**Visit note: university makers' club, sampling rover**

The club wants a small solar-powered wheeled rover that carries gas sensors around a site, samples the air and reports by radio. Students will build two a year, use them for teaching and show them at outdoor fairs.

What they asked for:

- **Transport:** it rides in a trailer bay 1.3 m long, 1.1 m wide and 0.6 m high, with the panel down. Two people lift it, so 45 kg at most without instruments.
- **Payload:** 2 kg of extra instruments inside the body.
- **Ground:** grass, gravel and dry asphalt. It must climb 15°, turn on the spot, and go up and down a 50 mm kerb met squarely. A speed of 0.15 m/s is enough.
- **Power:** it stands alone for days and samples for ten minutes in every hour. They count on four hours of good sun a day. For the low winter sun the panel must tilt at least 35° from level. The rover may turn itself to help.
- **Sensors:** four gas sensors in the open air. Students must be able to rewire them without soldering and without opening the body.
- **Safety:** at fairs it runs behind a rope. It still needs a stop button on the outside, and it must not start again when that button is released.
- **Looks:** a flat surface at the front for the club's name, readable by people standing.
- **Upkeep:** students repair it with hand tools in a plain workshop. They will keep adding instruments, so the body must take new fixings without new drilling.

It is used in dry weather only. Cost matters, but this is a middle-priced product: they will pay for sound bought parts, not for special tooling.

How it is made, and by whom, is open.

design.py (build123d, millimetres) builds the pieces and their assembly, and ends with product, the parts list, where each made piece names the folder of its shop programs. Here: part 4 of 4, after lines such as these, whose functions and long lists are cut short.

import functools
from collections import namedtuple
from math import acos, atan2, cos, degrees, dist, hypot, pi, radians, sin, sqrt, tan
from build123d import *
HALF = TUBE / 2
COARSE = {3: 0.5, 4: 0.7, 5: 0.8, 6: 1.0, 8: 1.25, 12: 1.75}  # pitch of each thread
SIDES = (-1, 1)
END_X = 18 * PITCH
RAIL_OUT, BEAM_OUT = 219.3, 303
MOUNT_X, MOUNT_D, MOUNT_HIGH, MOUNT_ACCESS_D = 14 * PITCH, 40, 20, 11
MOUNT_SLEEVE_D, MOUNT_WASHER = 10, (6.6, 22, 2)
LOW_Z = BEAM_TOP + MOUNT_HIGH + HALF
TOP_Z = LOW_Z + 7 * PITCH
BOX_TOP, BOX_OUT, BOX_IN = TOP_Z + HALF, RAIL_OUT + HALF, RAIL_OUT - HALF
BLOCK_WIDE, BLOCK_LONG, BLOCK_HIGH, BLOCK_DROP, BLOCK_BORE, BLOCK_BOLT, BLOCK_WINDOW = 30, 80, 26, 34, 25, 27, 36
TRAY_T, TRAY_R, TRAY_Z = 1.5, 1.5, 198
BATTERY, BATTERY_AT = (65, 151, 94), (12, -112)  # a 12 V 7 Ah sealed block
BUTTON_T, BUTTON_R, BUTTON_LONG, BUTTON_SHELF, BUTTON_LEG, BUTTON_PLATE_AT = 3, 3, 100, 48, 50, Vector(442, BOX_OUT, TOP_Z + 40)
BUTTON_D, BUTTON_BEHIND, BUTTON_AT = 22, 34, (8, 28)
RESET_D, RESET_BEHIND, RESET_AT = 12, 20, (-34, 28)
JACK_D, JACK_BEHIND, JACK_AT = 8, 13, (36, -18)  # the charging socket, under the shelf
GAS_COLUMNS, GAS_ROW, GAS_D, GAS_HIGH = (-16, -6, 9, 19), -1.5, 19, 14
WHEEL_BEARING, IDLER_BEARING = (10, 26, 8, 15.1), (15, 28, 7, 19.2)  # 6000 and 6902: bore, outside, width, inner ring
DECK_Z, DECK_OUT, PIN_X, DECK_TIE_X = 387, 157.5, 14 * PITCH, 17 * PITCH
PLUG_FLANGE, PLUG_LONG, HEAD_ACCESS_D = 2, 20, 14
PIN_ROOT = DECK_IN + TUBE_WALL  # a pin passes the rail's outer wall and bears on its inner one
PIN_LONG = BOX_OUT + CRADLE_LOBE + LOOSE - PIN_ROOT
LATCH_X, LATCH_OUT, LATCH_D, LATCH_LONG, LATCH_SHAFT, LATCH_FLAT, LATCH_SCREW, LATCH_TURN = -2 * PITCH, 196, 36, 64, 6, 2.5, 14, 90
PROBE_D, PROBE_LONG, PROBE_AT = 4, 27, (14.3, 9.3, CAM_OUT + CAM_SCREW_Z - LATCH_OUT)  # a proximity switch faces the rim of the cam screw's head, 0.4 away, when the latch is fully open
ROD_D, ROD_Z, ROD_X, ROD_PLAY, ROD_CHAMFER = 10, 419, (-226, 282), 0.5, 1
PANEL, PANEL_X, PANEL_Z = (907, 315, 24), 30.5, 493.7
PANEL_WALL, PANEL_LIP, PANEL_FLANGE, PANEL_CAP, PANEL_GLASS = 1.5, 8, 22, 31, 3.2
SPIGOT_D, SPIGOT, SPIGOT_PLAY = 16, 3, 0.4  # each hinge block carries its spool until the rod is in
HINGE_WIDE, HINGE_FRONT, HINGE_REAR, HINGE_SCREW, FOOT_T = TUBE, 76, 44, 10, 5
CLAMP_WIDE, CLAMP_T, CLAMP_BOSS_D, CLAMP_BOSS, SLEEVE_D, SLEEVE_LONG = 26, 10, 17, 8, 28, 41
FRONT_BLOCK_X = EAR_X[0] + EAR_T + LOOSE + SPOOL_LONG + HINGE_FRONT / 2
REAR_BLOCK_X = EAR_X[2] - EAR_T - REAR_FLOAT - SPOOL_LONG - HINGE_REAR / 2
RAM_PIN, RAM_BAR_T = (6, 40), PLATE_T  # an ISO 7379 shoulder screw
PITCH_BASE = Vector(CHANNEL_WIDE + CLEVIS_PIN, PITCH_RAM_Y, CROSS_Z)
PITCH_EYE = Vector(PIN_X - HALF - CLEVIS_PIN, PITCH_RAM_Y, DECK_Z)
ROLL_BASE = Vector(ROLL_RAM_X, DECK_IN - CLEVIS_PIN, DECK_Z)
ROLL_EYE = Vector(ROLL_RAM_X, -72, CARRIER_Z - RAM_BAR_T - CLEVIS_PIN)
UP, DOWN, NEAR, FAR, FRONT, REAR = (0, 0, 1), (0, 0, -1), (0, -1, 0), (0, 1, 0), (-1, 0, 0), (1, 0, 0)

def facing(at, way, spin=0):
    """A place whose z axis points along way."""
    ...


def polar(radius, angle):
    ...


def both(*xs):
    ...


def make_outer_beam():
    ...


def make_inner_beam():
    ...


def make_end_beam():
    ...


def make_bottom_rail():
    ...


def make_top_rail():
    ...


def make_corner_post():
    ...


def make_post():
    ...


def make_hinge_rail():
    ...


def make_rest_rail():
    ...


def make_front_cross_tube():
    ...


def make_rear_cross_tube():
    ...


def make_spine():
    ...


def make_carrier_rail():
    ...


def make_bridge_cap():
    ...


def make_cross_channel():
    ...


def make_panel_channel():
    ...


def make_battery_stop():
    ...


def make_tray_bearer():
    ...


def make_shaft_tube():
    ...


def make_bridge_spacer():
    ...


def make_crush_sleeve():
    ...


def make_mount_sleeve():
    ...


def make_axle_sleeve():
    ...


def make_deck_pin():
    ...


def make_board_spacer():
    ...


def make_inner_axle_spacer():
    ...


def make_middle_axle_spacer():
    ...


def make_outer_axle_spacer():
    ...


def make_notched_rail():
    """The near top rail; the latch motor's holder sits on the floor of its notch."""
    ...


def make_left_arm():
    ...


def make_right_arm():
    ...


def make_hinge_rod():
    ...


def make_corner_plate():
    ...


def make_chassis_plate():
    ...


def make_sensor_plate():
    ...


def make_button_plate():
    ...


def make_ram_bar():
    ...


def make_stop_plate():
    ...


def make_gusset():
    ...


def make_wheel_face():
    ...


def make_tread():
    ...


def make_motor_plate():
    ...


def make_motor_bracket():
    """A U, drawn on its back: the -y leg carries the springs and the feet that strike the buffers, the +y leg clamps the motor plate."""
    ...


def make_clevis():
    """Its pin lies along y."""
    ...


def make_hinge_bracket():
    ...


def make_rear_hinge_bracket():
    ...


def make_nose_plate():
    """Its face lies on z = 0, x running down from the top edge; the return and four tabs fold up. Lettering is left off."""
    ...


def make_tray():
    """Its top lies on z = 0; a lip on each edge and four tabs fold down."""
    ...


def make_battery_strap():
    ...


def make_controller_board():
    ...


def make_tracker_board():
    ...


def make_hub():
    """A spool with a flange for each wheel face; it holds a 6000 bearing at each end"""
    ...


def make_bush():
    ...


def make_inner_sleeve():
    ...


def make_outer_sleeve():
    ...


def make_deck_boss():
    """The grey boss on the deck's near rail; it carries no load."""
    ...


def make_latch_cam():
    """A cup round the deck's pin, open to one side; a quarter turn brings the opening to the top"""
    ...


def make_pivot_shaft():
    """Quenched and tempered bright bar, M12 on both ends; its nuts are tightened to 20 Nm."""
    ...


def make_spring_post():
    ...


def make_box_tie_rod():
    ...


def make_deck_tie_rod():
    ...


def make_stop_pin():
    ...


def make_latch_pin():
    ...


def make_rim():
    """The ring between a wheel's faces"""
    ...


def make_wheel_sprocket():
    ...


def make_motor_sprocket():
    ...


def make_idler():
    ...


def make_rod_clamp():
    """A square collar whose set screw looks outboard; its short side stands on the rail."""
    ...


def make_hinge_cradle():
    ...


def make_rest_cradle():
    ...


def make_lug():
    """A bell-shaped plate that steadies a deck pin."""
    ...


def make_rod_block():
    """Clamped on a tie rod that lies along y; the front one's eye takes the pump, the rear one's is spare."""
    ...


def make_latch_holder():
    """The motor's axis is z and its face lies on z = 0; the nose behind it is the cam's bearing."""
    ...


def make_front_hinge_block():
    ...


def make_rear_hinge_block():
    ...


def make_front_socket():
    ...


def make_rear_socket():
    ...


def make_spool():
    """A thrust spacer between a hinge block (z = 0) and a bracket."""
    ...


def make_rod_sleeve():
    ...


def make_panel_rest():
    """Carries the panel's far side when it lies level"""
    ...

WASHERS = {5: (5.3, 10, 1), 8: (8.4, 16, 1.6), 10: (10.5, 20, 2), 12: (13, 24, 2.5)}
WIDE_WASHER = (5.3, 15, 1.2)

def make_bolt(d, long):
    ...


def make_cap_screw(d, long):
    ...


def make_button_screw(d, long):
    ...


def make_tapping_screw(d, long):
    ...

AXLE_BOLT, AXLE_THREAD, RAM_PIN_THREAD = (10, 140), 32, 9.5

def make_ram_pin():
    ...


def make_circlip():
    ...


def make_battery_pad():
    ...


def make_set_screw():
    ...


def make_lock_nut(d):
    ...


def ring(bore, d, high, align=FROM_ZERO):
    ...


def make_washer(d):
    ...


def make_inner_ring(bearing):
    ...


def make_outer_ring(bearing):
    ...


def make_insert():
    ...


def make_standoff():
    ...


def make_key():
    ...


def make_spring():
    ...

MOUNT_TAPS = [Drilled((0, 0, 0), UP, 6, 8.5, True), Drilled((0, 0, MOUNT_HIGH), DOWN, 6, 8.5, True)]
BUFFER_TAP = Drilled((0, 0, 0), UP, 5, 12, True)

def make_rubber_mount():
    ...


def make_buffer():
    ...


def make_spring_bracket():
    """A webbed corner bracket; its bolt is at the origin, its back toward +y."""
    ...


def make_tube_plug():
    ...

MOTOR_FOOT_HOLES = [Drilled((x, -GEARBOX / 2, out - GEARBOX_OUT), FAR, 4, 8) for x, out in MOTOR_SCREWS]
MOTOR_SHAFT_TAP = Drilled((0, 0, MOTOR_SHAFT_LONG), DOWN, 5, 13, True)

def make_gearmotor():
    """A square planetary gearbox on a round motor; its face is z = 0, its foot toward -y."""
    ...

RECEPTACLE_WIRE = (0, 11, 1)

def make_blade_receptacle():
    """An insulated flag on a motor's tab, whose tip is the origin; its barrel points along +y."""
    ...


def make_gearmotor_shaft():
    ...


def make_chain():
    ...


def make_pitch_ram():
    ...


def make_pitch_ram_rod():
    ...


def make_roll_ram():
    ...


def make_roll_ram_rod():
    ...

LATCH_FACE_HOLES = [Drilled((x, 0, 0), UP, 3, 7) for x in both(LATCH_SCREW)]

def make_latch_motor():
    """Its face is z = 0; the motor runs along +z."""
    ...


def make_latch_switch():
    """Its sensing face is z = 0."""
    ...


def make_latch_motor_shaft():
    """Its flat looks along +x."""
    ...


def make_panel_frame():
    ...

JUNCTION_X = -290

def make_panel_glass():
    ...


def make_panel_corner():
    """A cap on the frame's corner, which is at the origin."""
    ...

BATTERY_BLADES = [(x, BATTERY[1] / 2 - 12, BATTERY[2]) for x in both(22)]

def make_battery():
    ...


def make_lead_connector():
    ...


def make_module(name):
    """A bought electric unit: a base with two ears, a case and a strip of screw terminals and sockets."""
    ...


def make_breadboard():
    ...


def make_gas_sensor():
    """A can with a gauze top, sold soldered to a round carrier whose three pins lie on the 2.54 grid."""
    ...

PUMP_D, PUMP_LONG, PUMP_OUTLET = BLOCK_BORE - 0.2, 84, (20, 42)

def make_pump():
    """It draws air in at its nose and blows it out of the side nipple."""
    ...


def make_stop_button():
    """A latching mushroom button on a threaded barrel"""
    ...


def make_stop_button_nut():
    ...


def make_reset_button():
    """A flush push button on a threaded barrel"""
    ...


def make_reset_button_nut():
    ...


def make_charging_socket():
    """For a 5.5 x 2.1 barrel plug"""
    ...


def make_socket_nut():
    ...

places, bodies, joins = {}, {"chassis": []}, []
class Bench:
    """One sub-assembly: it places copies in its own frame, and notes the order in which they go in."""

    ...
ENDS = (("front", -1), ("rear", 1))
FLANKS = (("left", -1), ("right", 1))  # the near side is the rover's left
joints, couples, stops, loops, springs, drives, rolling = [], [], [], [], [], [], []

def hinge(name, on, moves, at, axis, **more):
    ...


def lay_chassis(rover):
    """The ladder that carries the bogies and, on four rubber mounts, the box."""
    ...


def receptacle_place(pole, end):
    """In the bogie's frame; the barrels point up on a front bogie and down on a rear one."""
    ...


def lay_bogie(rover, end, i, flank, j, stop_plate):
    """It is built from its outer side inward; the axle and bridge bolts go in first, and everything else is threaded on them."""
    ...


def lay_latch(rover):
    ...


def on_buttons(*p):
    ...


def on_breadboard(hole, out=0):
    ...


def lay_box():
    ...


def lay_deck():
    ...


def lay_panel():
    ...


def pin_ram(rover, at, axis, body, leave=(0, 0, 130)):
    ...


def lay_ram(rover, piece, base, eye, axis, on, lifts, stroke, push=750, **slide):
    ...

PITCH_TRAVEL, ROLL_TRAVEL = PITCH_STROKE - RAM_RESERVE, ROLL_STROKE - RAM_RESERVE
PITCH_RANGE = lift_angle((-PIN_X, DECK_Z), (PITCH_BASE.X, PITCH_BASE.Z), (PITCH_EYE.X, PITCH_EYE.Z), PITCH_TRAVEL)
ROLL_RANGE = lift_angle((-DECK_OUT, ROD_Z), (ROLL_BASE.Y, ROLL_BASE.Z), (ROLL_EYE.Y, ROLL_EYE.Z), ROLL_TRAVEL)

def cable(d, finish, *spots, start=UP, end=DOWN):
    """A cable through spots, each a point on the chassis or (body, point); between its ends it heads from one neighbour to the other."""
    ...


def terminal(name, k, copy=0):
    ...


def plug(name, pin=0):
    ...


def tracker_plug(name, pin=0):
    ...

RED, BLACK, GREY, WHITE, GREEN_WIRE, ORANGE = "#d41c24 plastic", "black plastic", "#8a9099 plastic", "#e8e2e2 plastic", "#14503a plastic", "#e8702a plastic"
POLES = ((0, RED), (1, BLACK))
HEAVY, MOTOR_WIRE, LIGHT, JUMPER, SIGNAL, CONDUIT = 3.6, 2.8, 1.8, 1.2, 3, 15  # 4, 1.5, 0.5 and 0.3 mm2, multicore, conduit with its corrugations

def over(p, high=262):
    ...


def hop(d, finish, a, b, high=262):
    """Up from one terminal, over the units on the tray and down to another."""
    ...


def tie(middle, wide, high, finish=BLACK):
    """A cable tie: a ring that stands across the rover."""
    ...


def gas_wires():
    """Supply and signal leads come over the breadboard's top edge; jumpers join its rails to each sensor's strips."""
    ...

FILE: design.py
def lay_cables(bogies):
    fuse, branch, switch, relay, charger, driver, converter = (functools.partial(terminal, name) for name in (
        "Fuse block", "Drive fuse block", "Main switch", "Relay", "Charge controller", "Actuator driver", "Converter"))
    plus, minus = (Vector(*BATTERY_AT, TRAY_Z + 5) + Vector(p) for p in BATTERY_BLADES)
    main = terminal("Main fuse", 1)
    wires = [
        cable(HEAVY, RED, plus, (-36, -62, 297), over(main, 262), main, start=FRONT),
        cable(HEAVY, BLACK, minus, (38, -14, 294), over(fuse(11), 250), fuse(11), start=FAR),
        hop(HEAVY, RED, terminal("Main fuse", 0), fuse(0), 268),
        hop(HEAVY, RED, fuse(1), switch(1), 280),
        hop(HEAVY, RED, switch(0), relay(3), 274),
        hop(HEAVY, RED, relay(2), branch(0)), hop(HEAVY, BLACK, relay(4), fuse(5), 256),
        hop(MOTOR_WIRE, RED, branch(3), driver(8)), hop(MOTOR_WIRE, BLACK, fuse(6), driver(9), 270),
        hop(MOTOR_WIRE, RED, fuse(2), charger(2)), hop(MOTOR_WIRE, BLACK, fuse(10), charger(3)),
        cable(LIGHT, RED, charger(4), over(charger(4), 250), (-10, 70, 286), (-58, -60, 288), over(switch(3), 262), switch(3)),
        hop(LIGHT, RED, switch(2), plug("supply"), 284), hop(LIGHT, BLACK, charger(5), plug("supply", 1), 287),
        hop(SIGNAL, GREEN_WIRE, plug("actuators", 1), driver(10), 258), hop(SIGNAL, GREEN_WIRE, plug("radio", 1), terminal("Radio", 3), 266),
    ]
    for pole, colour in POLES:
        wires += [hop(LIGHT, colour, plug("instruments", pole), converter(2 + pole), 276), hop(LIGHT, colour, converter(pole), terminal("Radio", pole), 254),
                  hop(LIGHT, colour, plug("coil", pole), relay(pole), 272)]
    for k, (flank, j) in enumerate(FLANKS):
        controller = lambda n: terminal("Drive controller", n, k)
        wires += [hop(MOTOR_WIRE, RED, branch(1 + k), controller(2), 266), hop(MOTOR_WIRE, BLACK, fuse(7 + k), controller(3), 292 - 18 * k),
                  hop(SIGNAL, GREEN_WIRE, plug(flank + " drive", 1), controller(6), 256)]
        for i in SIDES:
            body = bogies[i, j].body
            side = lambda x, out, z: Vector(x, j * out, z)
            if i < 0:
                feed = [side(-215, 180, 300), side(-262, 190, 365), side(-270, 200, 384), side(-264, 228, 384)]
                loop = [side(-246, 241, 372), side(-208, 258, 342), side(-172, 274, 304), side(-172, 268, 262), side(-214, 258, 242), side(-262, 248, 243)]
                tails = [[side(-274, 247, 256), side(-284, 248, 270)], [side(-276, 244, 260), side(-292, 243, 278), side(-311, 246, 275)]]
            else:
                feed = [side(-130, 178, 298), side(-60, 186, 309), side(80, 186, 309), side(215, 188, 340), side(240, 192, 372), side(243, 212, 388), side(236, 236, 386)]
                loop = [side(230, 242, 368), side(221, 250, 318), side(236, 256, 264), side(260, 254, 226), side(282, 245, 214)]
                tails = [[side(290, 246, 220)], [side(300, 244, 212), side(314, 246, 218)]]
            ride = lambda points: [*points[:-1], (body, points[-1])]
            wires.append(tie(loop[0] + Vector(0, -j * 15, -4), 29, 26))
            wires.append(cable(CONDUIT, "#26282e plastic", *ride(loop), start=None, end=None))
            for pole, colour in POLES:
                first = controller(pole + 2 * (i + 1))
                tab = (bogies[i, j].origin * receptacle_place(pole if i != j else 1 - pole, i) * Pos(*RECEPTACLE_WIRE)).position
                apart = Vector(0, j * 3 * pole, 3 * pole)
                wires.append(cable(MOTOR_WIRE, colour, first, over(first, 245), *[p + apart for p in feed], *ride([p + apart / 2 for p in loop]),
                                   *[(body, p) for p in (*tails[pole], tab)], end=(0, 0, i)))
    # rams, latch, pump, buttons and charging socket: a red and a black lead each, and a multicore from each ram's potentiometer
    pitch_at, roll_at = places["Pitch ram"][0], places["Roll ram"][0]
    for lead, (d, colour, to_pitch, to_roll) in enumerate([(LIGHT, RED, driver(6), driver(4)), (LIGHT, BLACK, driver(7), driver(5)), (SIGNAL, GREY, plug("pitch feedback", 1), plug("roll feedback", 1))]):
        step = 4 * lead
        port, beside = ((pitch_at * Pos(20 + 2 * step, y, 30)).position for y in (20, 38))
        wires.append(cable(d, colour, ("pitch ram", port), ("pitch ram", beside), (50, 8, 300 - step), (-60, 4, 298 - step), over(to_pitch, 290 - step) + Vector(30, 10), over(to_pitch, 255), to_pitch, start=FAR))
        inside, port, below = ((roll_at * Pos(x, y + 2 * step, 30)).position for x, y in ((0, 20), (-20, 20), (-42, 36)))
        wires.append(cable(d, colour, ("roll ram", port), ("roll ram", below), ("deck", (-190, 96 + step, 356)), ("deck", (-312, 84 + step, 362)), (-330, 52 + step, 322),
                           (-296, 22 + step, 290), over(to_roll, 262), to_roll, start=port - inside))
    for pole, colour in POLES:
        tab, step = Vector(LATCH_X, -LATCH_OUT - LATCH_LONG - 2, DECK_Z + 24 * pole - 12), 3 * pole
        wires.append(cable(LIGHT, colour, tab, tab + Vector(-20, -1, -6), (-84 - step, -250, 350), (-92 - step, -222, 332), (-150, -90, 305 + step), over(driver(pole)), driver(pole), start=FRONT))
        port = Vector(-END_X - BLOCK_WIDE / 2 + PUMP_LONG - 6 - 2 * step, 0, TOP_Z - BLOCK_DROP - BLOCK_BORE / 2 - 1)
        wires.append(cable(LIGHT, colour, port, port + Vector(12, -4, -22), (-240, -16, 282 + step), over(driver(2 + pole), 255), driver(2 + pole), start=DOWN))
        for name, at, behind, lane in (("stop", BUTTON_AT, BUTTON_BEHIND, step), ("reset", RESET_AT, RESET_BEHIND, step + 6)):
            port = on_buttons(at[0] + 2 * step - 3, at[1], -behind)
            wires.append(cable(LIGHT, colour, port, (port.X - 4, port.Y - 2, 348), (408 - lane, 238, 318), (392 - lane, 196, 306), (320, 150 - lane, 302), (-90, 100 - lane, 304),
                               (-240, -80 - lane, 296), over(plug(name, pole)), plug(name, pole), start=DOWN))
        port, way = on_buttons(JACK_AT[0] + step - 1.5, BUTTON_T - JACK_BEHIND, JACK_AT[1]), fuse((3, 9)[pole])
        wires.append(cable(LIGHT, colour, port, port + Vector(0, -24, -10), (474 + step, 188, 340), (420, 170 + step, 306), (320, 156 + step, 302), (90, 60 + step, 284), over(way, 250), way, start=NEAR))
    tail = (places["Latch switch"][0] * Pos(0, 0, PROBE_LONG)).position
    wires.append(cable(SIGNAL, BLACK, tail, tail + Vector(26, 0, -8), (40, tail.Y, 352), (38, -172, 316), (0, -138, 308), (-240, -104, 292), over(plug("latch", 1)), plug("latch", 1), start=REAR))
    # gas sensors: the hose blows along their row
    outlet = Vector(-END_X - BLOCK_WIDE / 2 + PUMP_OUTLET[1], -PUMP_OUTLET[0], TOP_Z - BLOCK_DROP)
    hose = [on_breadboard((GAS_COLUMNS[0] - back, GAS_ROW), 8) for back in (20, 7.5)]
    wires += [*gas_wires(), cable(4, WHITE, outlet, (-418, -48, 318), (-350, -120, 302), (-150, -190, 312), (-112, -232, 300), *hose, start=NEAR, end=REAR)]
    # tracker board, past the deck's hinge: its signal, and the panel's current on to the charge controller
    top = tracker_plug("controller", 0.5)
    wires.append(cable(SIGNAL, "#e6c8c8 plastic", ("deck", top), ("deck", top + Vector(-14, -3, 28)), ("deck", (-390, -56, 420)), (-402, -72, 340), over(plug("tracker", 1)), plug("tracker", 1)))
    for pole, colour in POLES:
        top, step = tracker_plug("charge", pole), 3 * pole
        wires.append(cable(LIGHT, colour, ("deck", top), ("deck", top + Vector(-12, -8, 24)), ("deck", (-386, -80 - step, 416)), (-396, -84 - step, 336), (-350, -50 - step, 302),
                           (-60, 112 - step, 296), over(charger(pole)), charger(pole)))
    # the panel's two-core lead; what is spare lies coiled on the near rail, and its end turns pay out as deck and panel rise
    box = Vector(PANEL_X + JUNCTION_X, -90, PANEL_Z + PANEL[2] - 16 - PANEL_GLASS)
    coil = []
    for k in range(48):
        turn = k // 6
        x, reach, lean = (-262, 42, 16) if turn < 5 else (-186, 50, 6)
        u, v = polar(1, 90 - 60 * k)
        coil.append((x + 9 * sin(2.2 * turn) + (reach - 3 * (turn % 3)) * u, -216 + 27 * v, 392 + 2.5 * (turn % 5) + lean * (v + 1)))
    top = tracker_plug("panel")
    tops = [("deck", top + Vector(8, -12, 26)), ("deck", top + Vector(1, -1, 12))]
    wires.append(cable(4, GREY, ("panel", box), ("panel", box + Vector(-6, -22, -24)), ("panel", (-282, -160, 466)), (-290, -190, 446), *coil, (-196, -186, 424), ("deck", (-240, -184, 446)),
                       ("deck", (-278, -140, 432)), *tops, ("deck", top), start=DOWN))
    wires.append(cable(LIGHT, BLACK, tops[1], ("deck", tracker_plug("panel", 1)), start=DOWN))
    # cable ties: one round the coil, and two tails under the near rail
    wires.append(cable(2.5, WHITE, (-222, -222, 414), (-222, -236, 402), (-222, -222, 389), (-222, -208, 400), (-220, -222, 416), (-183, -220, 492), start=NEAR, end=None))
    wires += [cable(2.5, "#b4f01e plastic", (x, -BOX_IN + 2, TOP_Z - HALF), (x + 14, -215, 328), start=DOWN, end=None) for x in (122, 197)]
    return wires


def lay_rover():
    rover = Bench("rover", "chassis")
    stop_plates = lay_chassis(rover)
    bogies = {(i, j): lay_bogie(rover, end, i, flank, j, stop_plates[i, j]) for end, i in ENDS for flank, j in FLANKS}
    rover.take(lay_box(), UP, 150)
    for j in SIDES:
        for piece, rise in (("Mount washer", 0), ("Bolt M6x35", MOUNT_WASHER[2])):
            rover.put(piece, [Pos(x, j * RAIL_OUT, LOW_Z + HALF + rise) for x in both(MOUNT_X)], path=[[0, 0, 100], [0, j * 280, 0]])
    rover.take(lay_deck(), UP, 80)
    hinge("deck pitch", "chassis", "deck", (-PIN_X, 0, DECK_Z), NEAR, range=[0, PITCH_RANGE], after={"latch": LATCH_TURN})
    for j in SIDES:
        way, out = (0, j, 0), PIN_ROOT
        rover.put("Deck pin", [facing((x, j * out, DECK_Z), way) for x in both(PIN_X)], way, PIN_LONG + 5, "deck")
        rover.screw("Washer M8", [(x, j * (out + PIN_LONG), DECK_Z) for x in both(PIN_X)], way, "deck")
        rover.screw("Cap screw M8x120", [(x, j * (out + PIN_LONG + WASHERS[8][2]), DECK_Z) for x in both(PIN_X)], way, "deck")
    lay_latch(rover)
    lay_ram(rover, "Pitch ram", PITCH_BASE, PITCH_EYE, FAR, "chassis", "deck", PITCH_TRAVEL, after={"latch": LATCH_TURN})
    pin_ram(rover, PITCH_EYE, FAR, "deck")
    lay_ram(rover, "Roll ram", ROLL_BASE, ROLL_EYE, FRONT, "deck", "panel", ROLL_TRAVEL, push=375)  # at the driver's current limit, which spares the rest rail
    on_rod = lambda x, way: Plane((x, -DECK_OUT, ROD_Z), x_dir=(0, way, 0), z_dir=(way, 0, 0)).location
    clamps = [REAR_BLOCK_X - HINGE_REAR / 2 - k * (CLAMP_T + SLEEVE_LONG) for k in (0, 1)]
    rover.put("Rod clamp", on_rod(clamps[0], -1), UP, 40, "deck")
    rover.put("Rod sleeve", on_rod(clamps[1], 1), FRONT, 12, "deck")
    rover.put("Rod clamp", on_rod(clamps[1], -1), UP, 40, "deck")
    for x, way in ((FRONT_BLOCK_X - HINGE_FRONT / 2, -1), (REAR_BLOCK_X + HINGE_REAR / 2, 1)):
        rover.put("Spool", on_rod(x, way), body="deck", path=[[way * (SPIGOT + 0.5), 0, 0], [0, 0, 40]])
    rover.take(lay_panel(), UP, 100)
    hinge("panel roll", "deck", "panel", (0, -DECK_OUT, ROD_Z), REAR, range=[0, ROLL_RANGE])
    rover.put("Hinge rod", on_rod(ROD_X[0], 1), REAR, ROD_X[1] - ROD_X[0], "deck")
    rover.put("Set screw", [facing((x - CLAMP_T / 2, -DECK_OUT - CLAMP_WIDE / 2, ROD_Z), NEAR) for x in clamps], NEAR, 12, "deck")
    pin_ram(rover, ROLL_EYE, FRONT, "panel", (0, -220, 0))
    return rover, bogies


def copies(piece, shape):
    return [place * shape for place in places[piece]]


def made(material, finish, *names):
    return {n: {"folder": n.lower().replace(" ", "_"), "material": material, "finish": finish} for n in names}


def thread(d, pitch, at, way, deep, male=False):
    return {"male": male, "d": d, "pitch": pitch, "from": list(at), "to": list(Vector(at) + Vector(way) * deep)}


def tapped(holes):
    return [thread(h.d, COARSE[h.d], h.at, h.way, h.depth) for h in holes]


def standard_parts():
    """Screws, nuts and washers, by the size in each one's name. Every nut has a nylon ring; a screw that ends in tapped metal goes in with thread locker."""
    norms = {"Bolt": "ISO4017", "Cap screw": "ISO4762", "Button screw": "ISO7380", "Tapping screw": "TAPPING", "Nut": "ISO10511", "Washer": "ISO7089"}
    return {n: {"bought": f"{norms[kind]} {size}", "finish": "zinc steel"} for n in places for kind, _, size in [n.rpartition(" ")] if kind in norms}


def unit(what, finish, material, grams, **more):
    return {"bought": what, "finish": finish, "material": material, "grams": grams, **more}


if __name__ == "__main__":
    rover, bogies = lay_rover()
    assembly = Compound(children=[
        *copies("End beam", make_end_beam()),  # End beam
        *copies("Inner beam", make_inner_beam()),  # Inner beam
        *copies("Outer beam", make_outer_beam()),  # Outer beam
        *copies("Crush sleeve", make_crush_sleeve()),  # Crush sleeve
        *copies("Chassis plate", make_chassis_plate()),  # Chassis plate
        *copies("Bolt M5x35", make_bolt(5, 35)),  # Bolt M5x35
        *copies("Spring bracket", make_spring_bracket()),  # Spring bracket
        *copies("Nut M5", make_lock_nut(5)),  # Nut M5
        *copies("Spring post", make_spring_post()),  # Spring post
        *copies("Bolt M5x12", make_bolt(5, 12)),  # Bolt M5x12
        *copies("Buffer", make_buffer()),  # Buffer
        *copies("Rubber mount", make_rubber_mount()),  # Rubber mount
        *copies("Cap screw M6x8", make_cap_screw(6, 8)),  # Cap screw M6x8
        *copies("Shaft tube", make_shaft_tube()),  # Shaft tube
        *copies("Stop plate", make_stop_plate()),  # Stop plate
        *copies("Pivot shaft", make_pivot_shaft()),  # Pivot shaft
        *copies("Gusset", make_gusset()),  # Gusset
        *copies("Bush", make_bush()),  # Bush
        *copies("Left arm", make_left_arm()),  # Left arm
        *copies("Axle sleeve", make_axle_sleeve()),  # Axle sleeve
        *copies("Right arm", make_right_arm()),  # Right arm
        *copies("Stop pin", make_stop_pin()),  # Stop pin
        *copies("Inner sleeve", make_inner_sleeve()),  # Inner sleeve
        *copies("Idler", make_idler()),  # Idler
        *copies("Idler bearing outer ring", make_outer_ring(IDLER_BEARING)),  # Idler bearing outer ring
        *copies("Idler bearing inner ring", make_inner_ring(IDLER_BEARING)),  # Idler bearing inner ring
        *copies("Circlip", make_circlip()),  # Circlip
        *copies("Motor bracket", make_motor_bracket()),  # Motor bracket
        *copies("Motor plate", make_motor_plate()),  # Motor plate
        *copies("Gearmotor", make_gearmotor()),  # Gearmotor
        *copies("Gearmotor shaft", make_gearmotor_shaft()),  # Gearmotor shaft
        *copies("Button screw M4x10", make_button_screw(4, 10)),  # Button screw M4x10
        *copies("Blade receptacle", make_blade_receptacle()),  # Blade receptacle
        *copies("Key", make_key()),  # Key
        *copies("Motor sprocket", make_motor_sprocket()),  # Motor sprocket
        *copies("Wide washer", ring(*WIDE_WASHER)),  # Wide washer
        *copies("Cap screw M5x12", make_cap_screw(5, 12)),  # Cap screw M5x12
        *copies("Hub", make_hub()),  # Hub
        *copies("Wheel bearing outer ring", make_outer_ring(WHEEL_BEARING)),  # Wheel bearing outer ring
        *copies("Wheel bearing inner ring", make_inner_ring(WHEEL_BEARING)),  # Wheel bearing inner ring
        *copies("Middle axle spacer", make_middle_axle_spacer()),  # Middle axle spacer
        *copies("Wheel face", make_wheel_face()),  # Wheel face
        *copies("Wheel sprocket", make_wheel_sprocket()),  # Wheel sprocket
        *copies("Rim", make_rim()),  # Rim
        *copies("Tread", make_tread()),  # Tread
        *copies("Cap screw M4x50", make_cap_screw(4, 50)),  # Cap screw M4x50
        *copies("Nut M4", make_lock_nut(4)),  # Nut M4
        *copies("Tapping screw 3.5x13", make_tapping_screw(3.5, 13)),  # Tapping screw 3.5x13
        *copies("Inner axle spacer", make_inner_axle_spacer()),  # Inner axle spacer
        *copies("Outer axle spacer", make_outer_axle_spacer()),  # Outer axle spacer
        *copies("Chain", make_chain()),  # Chain
        *copies("Bridge spacer", make_bridge_spacer()),  # Bridge spacer
        *copies("Bridge cap", make_bridge_cap()),  # Bridge cap
        *copies("Outer sleeve", make_outer_sleeve()),  # Outer sleeve
        *copies("Washer M10", make_washer(10)),  # Washer M10
        *copies("Axle bolt", make_bolt(*AXLE_BOLT)),  # Axle bolt
        *copies("Nut M10", make_lock_nut(10)),  # Nut M10
        *copies("Bolt M5x120", make_bolt(5, 120)),  # Bolt M5x120
        *copies("Washer M12", make_washer(12)),  # Washer M12
        *copies("Nut M12", make_lock_nut(12)),  # Nut M12
        *copies("Spring", make_spring()),  # Spring
        *copies("Top rail", make_top_rail()),  # Top rail
        *copies("Cross channel", make_cross_channel()),  # Cross channel
        *copies("Clevis", make_clevis()),  # Clevis
        *copies("Notched rail", make_notched_rail()),  # Notched rail
        *copies("Button screw M4x35", make_button_screw(4, 35)),  # Button screw M4x35
        *copies("Tapping screw 4.2x13", make_tapping_screw(4.2, 13)),  # Tapping screw 4.2x13
        *copies("Post", make_post()),  # Post
        *copies("Bottom rail", make_bottom_rail()),  # Bottom rail
        *copies("Corner post", make_corner_post()),  # Corner post
        *copies("Corner plate", make_corner_plate()),  # Corner plate
        *copies("Mount sleeve", make_mount_sleeve()),  # Mount sleeve
        *copies("Mount washer", ring(*MOUNT_WASHER)),  # Mount washer
        *copies("Bolt M6x35", make_bolt(6, 35)),  # Bolt M6x35
        *copies("Sensor plate", make_sensor_plate()),  # Sensor plate
        *copies("Button plate", make_button_plate()),  # Button plate
        *copies("Cap screw M4x6", make_cap_screw(4, 6)),  # Cap screw M4x6
        *copies("Stop button", make_stop_button()),  # Stop button
        *copies("Stop button nut", make_stop_button_nut()),  # Stop button nut
        *copies("Reset button", make_reset_button()),  # Reset button
        *copies("Reset button nut", make_reset_button_nut()),  # Reset button nut
        *copies("Charging socket", make_charging_socket()),  # Charging socket
        *copies("Socket nut", make_socket_nut()),  # Socket nut
        *copies("Breadboard", make_breadboard()),  # Breadboard
        *copies("Gas sensor", make_gas_sensor()),  # Gas sensor
        *copies("Tray", make_tray()),  # Tray
        *copies("Standoff", make_standoff()),  # Standoff
        *copies("Controller board", make_controller_board()),  # Controller board
        *copies("Cap screw M3x8", make_cap_screw(3, 8)),  # Cap screw M3x8
        *copies("Drive controller", make_module("Drive controller")),  # Drive controller
        *copies("Actuator driver", make_module("Actuator driver")),  # Actuator driver
        *copies("Fuse block", make_module("Fuse block")),  # Fuse block
        *copies("Charge controller", make_module("Charge controller")),  # Charge controller
        *copies("Main switch", make_module("Main switch")),  # Main switch
        *copies("Main fuse", make_module("Main fuse")),  # Main fuse
        *copies("Drive fuse block", make_module("Drive fuse block")),  # Drive fuse block
        *copies("Relay", make_module("Relay")),  # Relay
        *copies("Converter", make_module("Converter")),  # Converter
        *copies("Radio", make_module("Radio")),  # Radio
        *copies("Tapping screw 2.9x6.5", make_tapping_screw(2.9, 6.5)),  # Tapping screw 2.9x6.5

        *copies("Lead connector", make_lead_connector()),  # Lead connector
        *copies("Tray bearer", make_tray_bearer()),  # Tray bearer
        *copies("Battery stop", make_battery_stop()),  # Battery stop
        *copies("Battery", make_battery()),  # Battery
        *copies("Battery pad", make_battery_pad()),  # Battery pad
        *copies("Battery strap", make_battery_strap()),  # Battery strap
        *copies("Tapping screw 4.2x9.5", make_tapping_screw(4.2, 9.5)),  # Tapping screw 4.2x9.5
        *copies("Cap screw M5x35", make_cap_screw(5, 35)),  # Cap screw M5x35
        *copies("Rod block", make_rod_block()),  # Rod block
        *copies("Insert", make_insert()),  # Insert
        *copies("Box tie rod", make_box_tie_rod()),  # Box tie rod
        *copies("Bolt M5x10", make_bolt(5, 10)),  # Bolt M5x10
        *copies("Pump", make_pump()),  # Pump
        *copies("Tapping screw 2.9x9.5", make_tapping_screw(2.9, 9.5)),  # Tapping screw 2.9x9.5
        *copies("Nose plate", make_nose_plate()),  # Nose plate
        *copies("Bolt M5x45", make_bolt(5, 45)),  # Bolt M5x45
        *copies("Hinge cradle", make_hinge_cradle()),  # Hinge cradle
        *copies("Rest cradle", make_rest_cradle()),  # Rest cradle
        *copies("Tapping screw 4.2x19", make_tapping_screw(4.2, 19)),  # Tapping screw 4.2x19
        *copies("Spine", make_spine()),  # Spine
        *copies("Tube plug", make_tube_plug()),  # Tube plug
        *copies("Front cross tube", make_front_cross_tube()),  # Front cross tube
        *copies("Cap screw M8x16", make_cap_screw(8, 16)),  # Cap screw M8x16
        *copies("Rear cross tube", make_rear_cross_tube()),  # Rear cross tube
        *copies("Hinge rail", make_hinge_rail()),  # Hinge rail
        *copies("Deck tie rod", make_deck_tie_rod()),  # Deck tie rod
        *copies("Rest rail", make_rest_rail()),  # Rest rail
        *copies("Lug", make_lug()),  # Lug
        *copies("Bolt M5x40", make_bolt(5, 40)),  # Bolt M5x40
        *copies("Deck boss", make_deck_boss()),  # Deck boss
        *copies("Latch pin", make_latch_pin()),  # Latch pin
        *copies("Front hinge block", make_front_hinge_block()),  # Front hinge block
        *copies("Rear hinge block", make_rear_hinge_block()),  # Rear hinge block
        *copies("Front socket", make_front_socket()),  # Front socket
        *copies("Rear socket", make_rear_socket()),  # Rear socket
        *copies("Panel rest", make_panel_rest()),  # Panel rest
        *copies("Board spacer", make_board_spacer()),  # Board spacer
        *copies("Tracker board", make_tracker_board()),  # Tracker board
        *copies("Tapping screw 2.9x19", make_tapping_screw(2.9, 19)),  # Tapping screw 2.9x19
        *copies("Deck pin", make_deck_pin()),  # Deck pin
        *copies("Washer M8", make_washer(8)),  # Washer M8
        *copies("Cap screw M8x120", make_cap_screw(8, 120)),  # Cap screw M8x120
        *copies("Latch holder", make_latch_holder()),  # Latch holder
        *copies("Latch motor", make_latch_motor()),  # Latch motor
        *copies("Latch motor shaft", make_latch_motor_shaft()),  # Latch motor shaft
        *copies("Latch switch", make_latch_switch()),  # Latch switch
        *copies("Latch cam", make_latch_cam()),  # Latch cam
        *copies("Cap screw M4x10", make_cap_screw(4, 10)),  # Cap screw M4x10
        *copies("Cap screw M4x16", make_cap_screw(4, 16)),  # Cap screw M4x16
        *copies("Pitch ram", make_pitch_ram()),  # Pitch ram
        *copies("Pitch ram rod", make_pitch_ram_rod()),  # Pitch ram rod
        *copies("Ram pin", make_ram_pin()),  # Ram pin
        *copies("Roll ram", make_roll_ram()),  # Roll ram
        *copies("Roll ram rod", make_roll_ram_rod()),  # Roll ram rod
        *copies("Rod clamp", make_rod_clamp()),  # Rod clamp
        *copies("Rod sleeve", make_rod_sleeve()),  # Rod sleeve
        *copies("Spool", make_spool()),  # Spool
        *copies("Set screw", make_set_screw()),  # Set screw
        *copies("Panel frame", make_panel_frame()),  # Panel frame
        *copies("Panel corner", make_panel_corner()),  # Panel corner
        *copies("Panel glass", make_panel_glass()),  # Panel glass
        *copies("Carrier rail", make_carrier_rail()),  # Carrier rail
        *copies("Panel channel", make_panel_channel()),  # Panel channel
        *copies("Tapping screw 4.8x25", make_tapping_screw(4.8, 25)),  # Tapping screw 4.8x25
        *copies("Ram bar", make_ram_bar()),  # Ram bar
        *copies("Bolt M5x20", make_bolt(5, 20)),  # Bolt M5x20
        *copies("Tapping screw 4.8x32", make_tapping_screw(4.8, 32)),  # Tapping screw 4.8x32
        *copies("Hinge bracket", make_hinge_bracket()),  # Hinge bracket
        *copies("Rear hinge bracket", make_rear_hinge_bracket()),  # Rear hinge bracket
        *copies("Hinge rod", make_hinge_rod()),  # Hinge rod
    ])

    GREEN = "#35d463 plastic"
    GEARMOTOR = "DC gear motor 12 V 2.9 A, 180:1, 35 rpm, 3.4 Nm"
    PITCH_RAM = "linear actuator 12 V 3 A, 750 N, 150 mm stroke, self-locking, with end switches and potentiometer"
    ROLL_RAM = "linear actuator 12 V 3 A, 750 N, 50 mm stroke, self-locking, with end switches and potentiometer"
    LATCH_MOTOR = "DC gear motor 12 V 0.6 A, 36 mm, 20 rpm, 1 Nm"
    SOLAR = "crystalline solar panel 12 V 30 W, framed"
    pieces = {
        **made("aluminium 6063-T6", "aluminium", "Outer beam", "Inner beam", "End beam", "Bottom rail", "Top rail", "Notched rail", "Corner post", "Post", "Cross channel",
               "Left arm", "Right arm", "Bridge cap", "Hinge rail", "Rest rail", "Front cross tube", "Rear cross tube", "Spine", "Carrier rail", "Panel channel",
               "Tray bearer", "Battery stop"),
        **made("aluminium 6061-T6", "aluminium", "Corner plate", "Chassis plate", "Sensor plate", "Stop plate", "Ram bar", "Gusset", "Hub", "Rod clamp", "Latch cam",
               "Stop pin", "Box tie rod", "Deck tie rod", "Bridge spacer", "Crush sleeve", "Mount sleeve", "Axle sleeve", "Inner axle spacer", "Middle axle spacer", "Outer axle spacer", "Board spacer"),
        **made("aluminium 6061-T6", "#e6e3d8 paint", "Wheel face"),
        **made("aluminium 6061-T6", "#3c3632 paint", "Shaft tube"),
        **made("aluminium 6061-T6", "#1e1e20 anodised aluminium", "Motor sprocket"),
        **made("acetal (POM)", "#1e1e20 plastic", "Wheel sprocket", "Idler"),
        **made("aluminium 5052-H32", "aluminium", "Nose plate", "Motor bracket", "Motor plate", "Button plate", "Clevis", "Hinge bracket", "Rear hinge bracket", "Battery strap"),
        **made("aluminium 5052-H32", "#23282a paint", "Tray"),
        **made("alloy steel 42CrMo4", "zinc steel", "Pivot shaft"),
        **made("stainless steel 303", "stainless steel", "Inner sleeve", "Outer sleeve", "Spring post", "Hinge rod", "Latch pin"),
        **made("stainless steel 304", "stainless steel", "Deck pin", "Spring"),
        **made("phosphor bronze", "bronze", "Bush"),
        **made("HDPE", "black plastic", "Rim"),
        **made("acetal (POM)", "#7c8590 plastic", "Deck boss"),
        **made("PETG", GREEN, "Hinge cradle", "Rest cradle", "Lug", "Rod block", "Latch holder", "Front hinge block", "Rear hinge block", "Front socket",
               "Rear socket", "Spool", "Rod sleeve", "Panel rest"),
        **made("FR4", "green", "Controller board"),
        **made("FR4", "black", "Tracker board"),
        **standard_parts(),
        "Axle bolt": unit("ISO 4014 hexagon bolt M10 x 140", "zinc steel", "steel", 96, threads=[thread(10, 1.5, (0, 0, -AXLE_BOLT[1]), UP, AXLE_THREAD, True)]),
        "Ram pin": unit("ISO 7379 shoulder screw 6 x 40, M5", "zinc steel", "steel", 12, threads=[thread(5, 0.8, (0, 0, -RAM_PIN[1]), DOWN, RAM_PIN_THREAD, True)]),
        "Circlip": unit("DIN 472 circlip 28 x 1.2", "stainless steel", "stainless spring steel 301", 1.8, flexible=True),
        "Battery pad": unit("self-adhesive foam tape 25 x 6", "black foam", "foam", 1),
        "Wide washer": unit("ISO 7093 wide washer M5", "zinc steel", "steel", 1.5),
        "Mount washer": unit("ISO 7094 large washer M6", "zinc steel", "steel", 5.4),
        "Charging socket": {"bought": "JACK 5.5x2.1"},
        "Socket nut": {"bought": "ISO4035 M8x1", "finish": "zinc steel"},
        "Set screw": {"bought": "ISO4026 M5x8"},
        "Insert": {"bought": "INSERT M5x6"},
        "Standoff": {"bought": "STANDOFF M3x10"},
        "Key": unit("DIN 6885 parallel key 4 x 4 x 12", "steel", "steel", 1.4),
        **{f"{use} bearing {part} ring": {"bought": f"BEARING {size}"} for use, size in (("Wheel", 6000), ("Idler", 6902)) for part in ("inner", "outer")},
        "Rubber mount": unit("rubber vibration mount 40 x 20, M6 female both ends", "black rubber", "rubber", 45, threads=tapped(MOUNT_TAPS)),
        "Buffer": unit("rubber buffer 25 x 20, 40 Shore A, M5 female", "#3a3e44 rubber", "rubber", 16, threads=tapped([BUFFER_TAP])),
        "Spring bracket": unit("webbed corner bracket 25 x 21 x 28, die-cast", "zinc steel", "aluminium", 11),
        "Tube plug": unit("barbed threaded insert for 25.4 square tube, M8", "aluminium", "aluminium", 14, threads=[thread(8, 1.25, (0, 0, 0), DOWN, PLUG_LONG)]),
        "Tread": unit("ribbed rubber belting 25 x 8, cut to length", "#a8502e rubber", "rubber NR", 131),
        "Chain": unit("roller chain ANSI 35 with connecting link", "#4a4540 steel", "steel", 380),
        "Gearmotor": unit(GEARMOTOR, "#b9c2cc steel", "steel", 620, threads=tapped(MOTOR_FOOT_HOLES)),
        "Gearmotor shaft": unit(GEARMOTOR, "steel", "steel", 55, threads=tapped([MOTOR_SHAFT_TAP])),
        "Pitch ram": unit(PITCH_RAM, "aluminium", "aluminium", 780),
        "Pitch ram rod": unit(PITCH_RAM, "aluminium", "aluminium", 140),
        "Roll ram": unit(ROLL_RAM, "aluminium", "aluminium", 680),
        "Roll ram rod": unit(ROLL_RAM, "aluminium", "aluminium", 90),
        "Latch motor": unit(LATCH_MOTOR, "steel", "steel", 200, threads=tapped(LATCH_FACE_HOLES)),
        "Latch motor shaft": unit(LATCH_MOTOR, "steel", "steel", 6),
        "Panel frame": unit(SOLAR, "aluminium", "aluminium", 560),
        "Panel glass": unit(SOLAR, "#0c0b0d gloss paint", "glass", 2800),  # with its cells and backing
        "Panel corner": unit(SOLAR, "#26262a plastic", "ABS", 4),
        "Battery": unit("sealed lead-acid battery 12 V 7 Ah", "#55575a plastic", "ABS", 2100),
        "Drive controller": unit("dual motor controller 12 V, 2 x 12 A, current limit set to 5 A", "#5a1416 plastic", "aluminium", 65),
        "Actuator driver": unit("four-channel serial motor driver 12 V, 4 x 5 A, with a current limit for each direction and inhibit inputs", "#5a1416 plastic", "aluminium", 70),
        "Fuse block": unit("blade fuse block with earth bar, 12 V 30 A; fuses 20, 5 and 3 A", "black plastic", "PBT", 90),
        "Drive fuse block": unit("three-way blade fuse block, 12 V 30 A; fuses 15, 15 and 5 A", "black plastic", "PBT", 35),
        "Charge controller": unit("solar charge controller 12 V 5 A, common negative, with a load output that cuts off at 11.5 V", "black plastic", "ABS", 110),
        "Main switch": unit("two-pole battery isolator switch 12 V 30 A", "white plastic", "PBT", 50),
        "Main fuse": unit("blade fuse 25 A in its holder", "black plastic", "PBT", 20),
        "Relay": unit("changeover power relay 12 V 40 A in its socket", "black plastic", "PBT", 45),
        "Converter": unit("DC-DC converter 12 V to 5 V 3 A", "black plastic", "aluminium", 35),
        "Lead connector": unit("keyed two-pole connector 12 V 15 A", "#e0b020 plastic", "PA6", 2),
        "Blade receptacle": unit("insulated flag receptacle 4.8 x 0.8, for 1.5 mm2", "#2a78d8 plastic", "PA6", 1),
        "Latch switch": unit("inductive proximity switch 4 x 27, 12 V, NPN, 1.5 mm", "stainless steel", "stainless steel", 3),
        "Radio": unit("radio and satellite positioning module 5 V 0.3 A", "#1d4f8c plastic", "FR4", 30),
        "Breadboard": unit("solderless breadboard 165 x 55, self-adhesive", "white plastic", "ABS", 75),
        "Gas sensor": unit("MQ-series gas sensor 5 V 0.8 W on a three-pin breadboard carrier", "stainless steel", "stainless steel", 5),
        "Pump": unit("diaphragm sampling pump 12 V 3 W", "steel", "steel", 70),
        "Stop button": unit("latching stop button 22 mm, normally closed, 12 V 5 A", "red plastic", "PA6", 35, threads=[thread(BUTTON_D, 1, (0, 0, 0), DOWN, 14, True)]),
        "Stop button nut": unit("ring nut M22 x 1", "black plastic", "PA6", 2, threads=[thread(BUTTON_D, 1, (0, 0, 0), UP, 5)]),
        "Reset button": unit("push button 12 mm, normally open, 12 V 2 A", "blue plastic", "PA6", 6, threads=[thread(RESET_D, 0.75, (0, 0, 0), DOWN, 10, True)]),
        "Reset button nut": unit("ring nut M12 x 0.75", "black plastic", "PA6", 0.5, threads=[thread(RESET_D, 0.75, (0, 0, 0), UP, 3)]),
    }
    motors = [d["joint"] for d in drives if d["joint"].endswith("motor")]
    drive_by = lambda turn: dict.fromkeys(motors, turn)
    product = {
        "name": "SniffBot eight-wheel solar rover",
        "yearly": 2,
        "pieces": pieces,
        "bodies": bodies,
        "joins": joins,
        "joints": joints,
        "stops": stops,
        "loops": loops,
        "couples": couples,  # the chains give 17:34 and 17:18 by their teeth
        "springs": springs,
        "drives": drives,
        "rolls": {"along": [-1, 0, 0], "wheels": rolling, "driven_by": rolling[0][0]},  # all eight wheels drive, and it steers by skidding
        "tools": [{"on": "Tray-1", "at": [-250, 80, TRAY_Z], "payload_kg": 2}],
        # 12 V, 25 A: battery, main fuse, fuse block, in 4 mm2; every terminal takes one wire, and all returns meet on the block's earth bar.
        #   Charging, ahead of the switch: the panel (30 W, 1.7 A) through the tracker board's shunt and the charge controller (fused 5 A), or a mains charger at the socket (fused 3 A).
        # 12 V drive rail, fused 20 A: one pole of the main switch, relay, drive fuse block, in 4 mm2. The rams run only while it stands.
        #   When the relay drops, its rest contact shorts the rail, and the motors brake through the controllers' diodes.
        #   Each gearmotor (2.9 A, limited to 5 A): one channel of its side's drive controller (fused 15 A), by a keyed connector and 1.5 mm2 through its conduit.
        #   Pitch ram and roll ram (3 A), latch motor (0.6 A), pump (0.3 A): one channel of the actuator driver (fused 5 A) each, by a keyed connector and 0.5 mm2.
        #   Drawing in, the rams are limited to 0.8 A, about 100 N, so that deck and panel close with less than 140 N.
        #   Pushing out, the roll ram is limited to about 1.7 A, or 375 N, so that a stall can't bend the deck's rest rail.
        #   The latch switch reports to the controller, and inhibits the pitch ram's channel unless the latch is fully open.
        # 12 V logic rail, 0.7 A: the charge controller's load output, which cuts off before the battery is deeply discharged; the switch's other pole; the board's 1 A fuse.
        #   The stop button drops a self-holding relay on the board, which feeds the power relay's coil; only the reset button pulls it in again, and the controller reads its state.
        #   A transistor in series with that relay's contact cuts the coil between samples; it can't restore it after a stop.
        #   The board's own 5 V, 0.1 A: its controller, which reads the battery's voltage, and the rams' potentiometers, by multicore to its plugs.
        #   The controller aims the panel by stepping each ram toward more current in the shunt, and turns the rover toward the sun.
        # 5 V, 1 A: converter, switched by the board, to the radio and the four gas sensors; each sensor's lead ends on a 10 k load resistor at the board's gas plug.
        "cables": lay_cables(bogies),
        "order": rover.steps,
        "show": [
            {"move": drive_by(-420), "seconds": 2, "steady": True},
            {"move": {"latch": LATCH_TURN}, "seconds": 0.5},
            {"move": {"pitch ram": PITCH_TRAVEL}, "seconds": 1.4},
            {"move": {"roll ram": ROLL_TRAVEL}, "seconds": 1},
            {"move": {"pitch ram": 0, "roll ram": 0}, "seconds": 1.2},
            {"move": {"latch": 0}, "seconds": 0.4},
        ],
        "spec": {"grams": 40600, "volts": 12, "size": [1175, 972, 518]},
    }
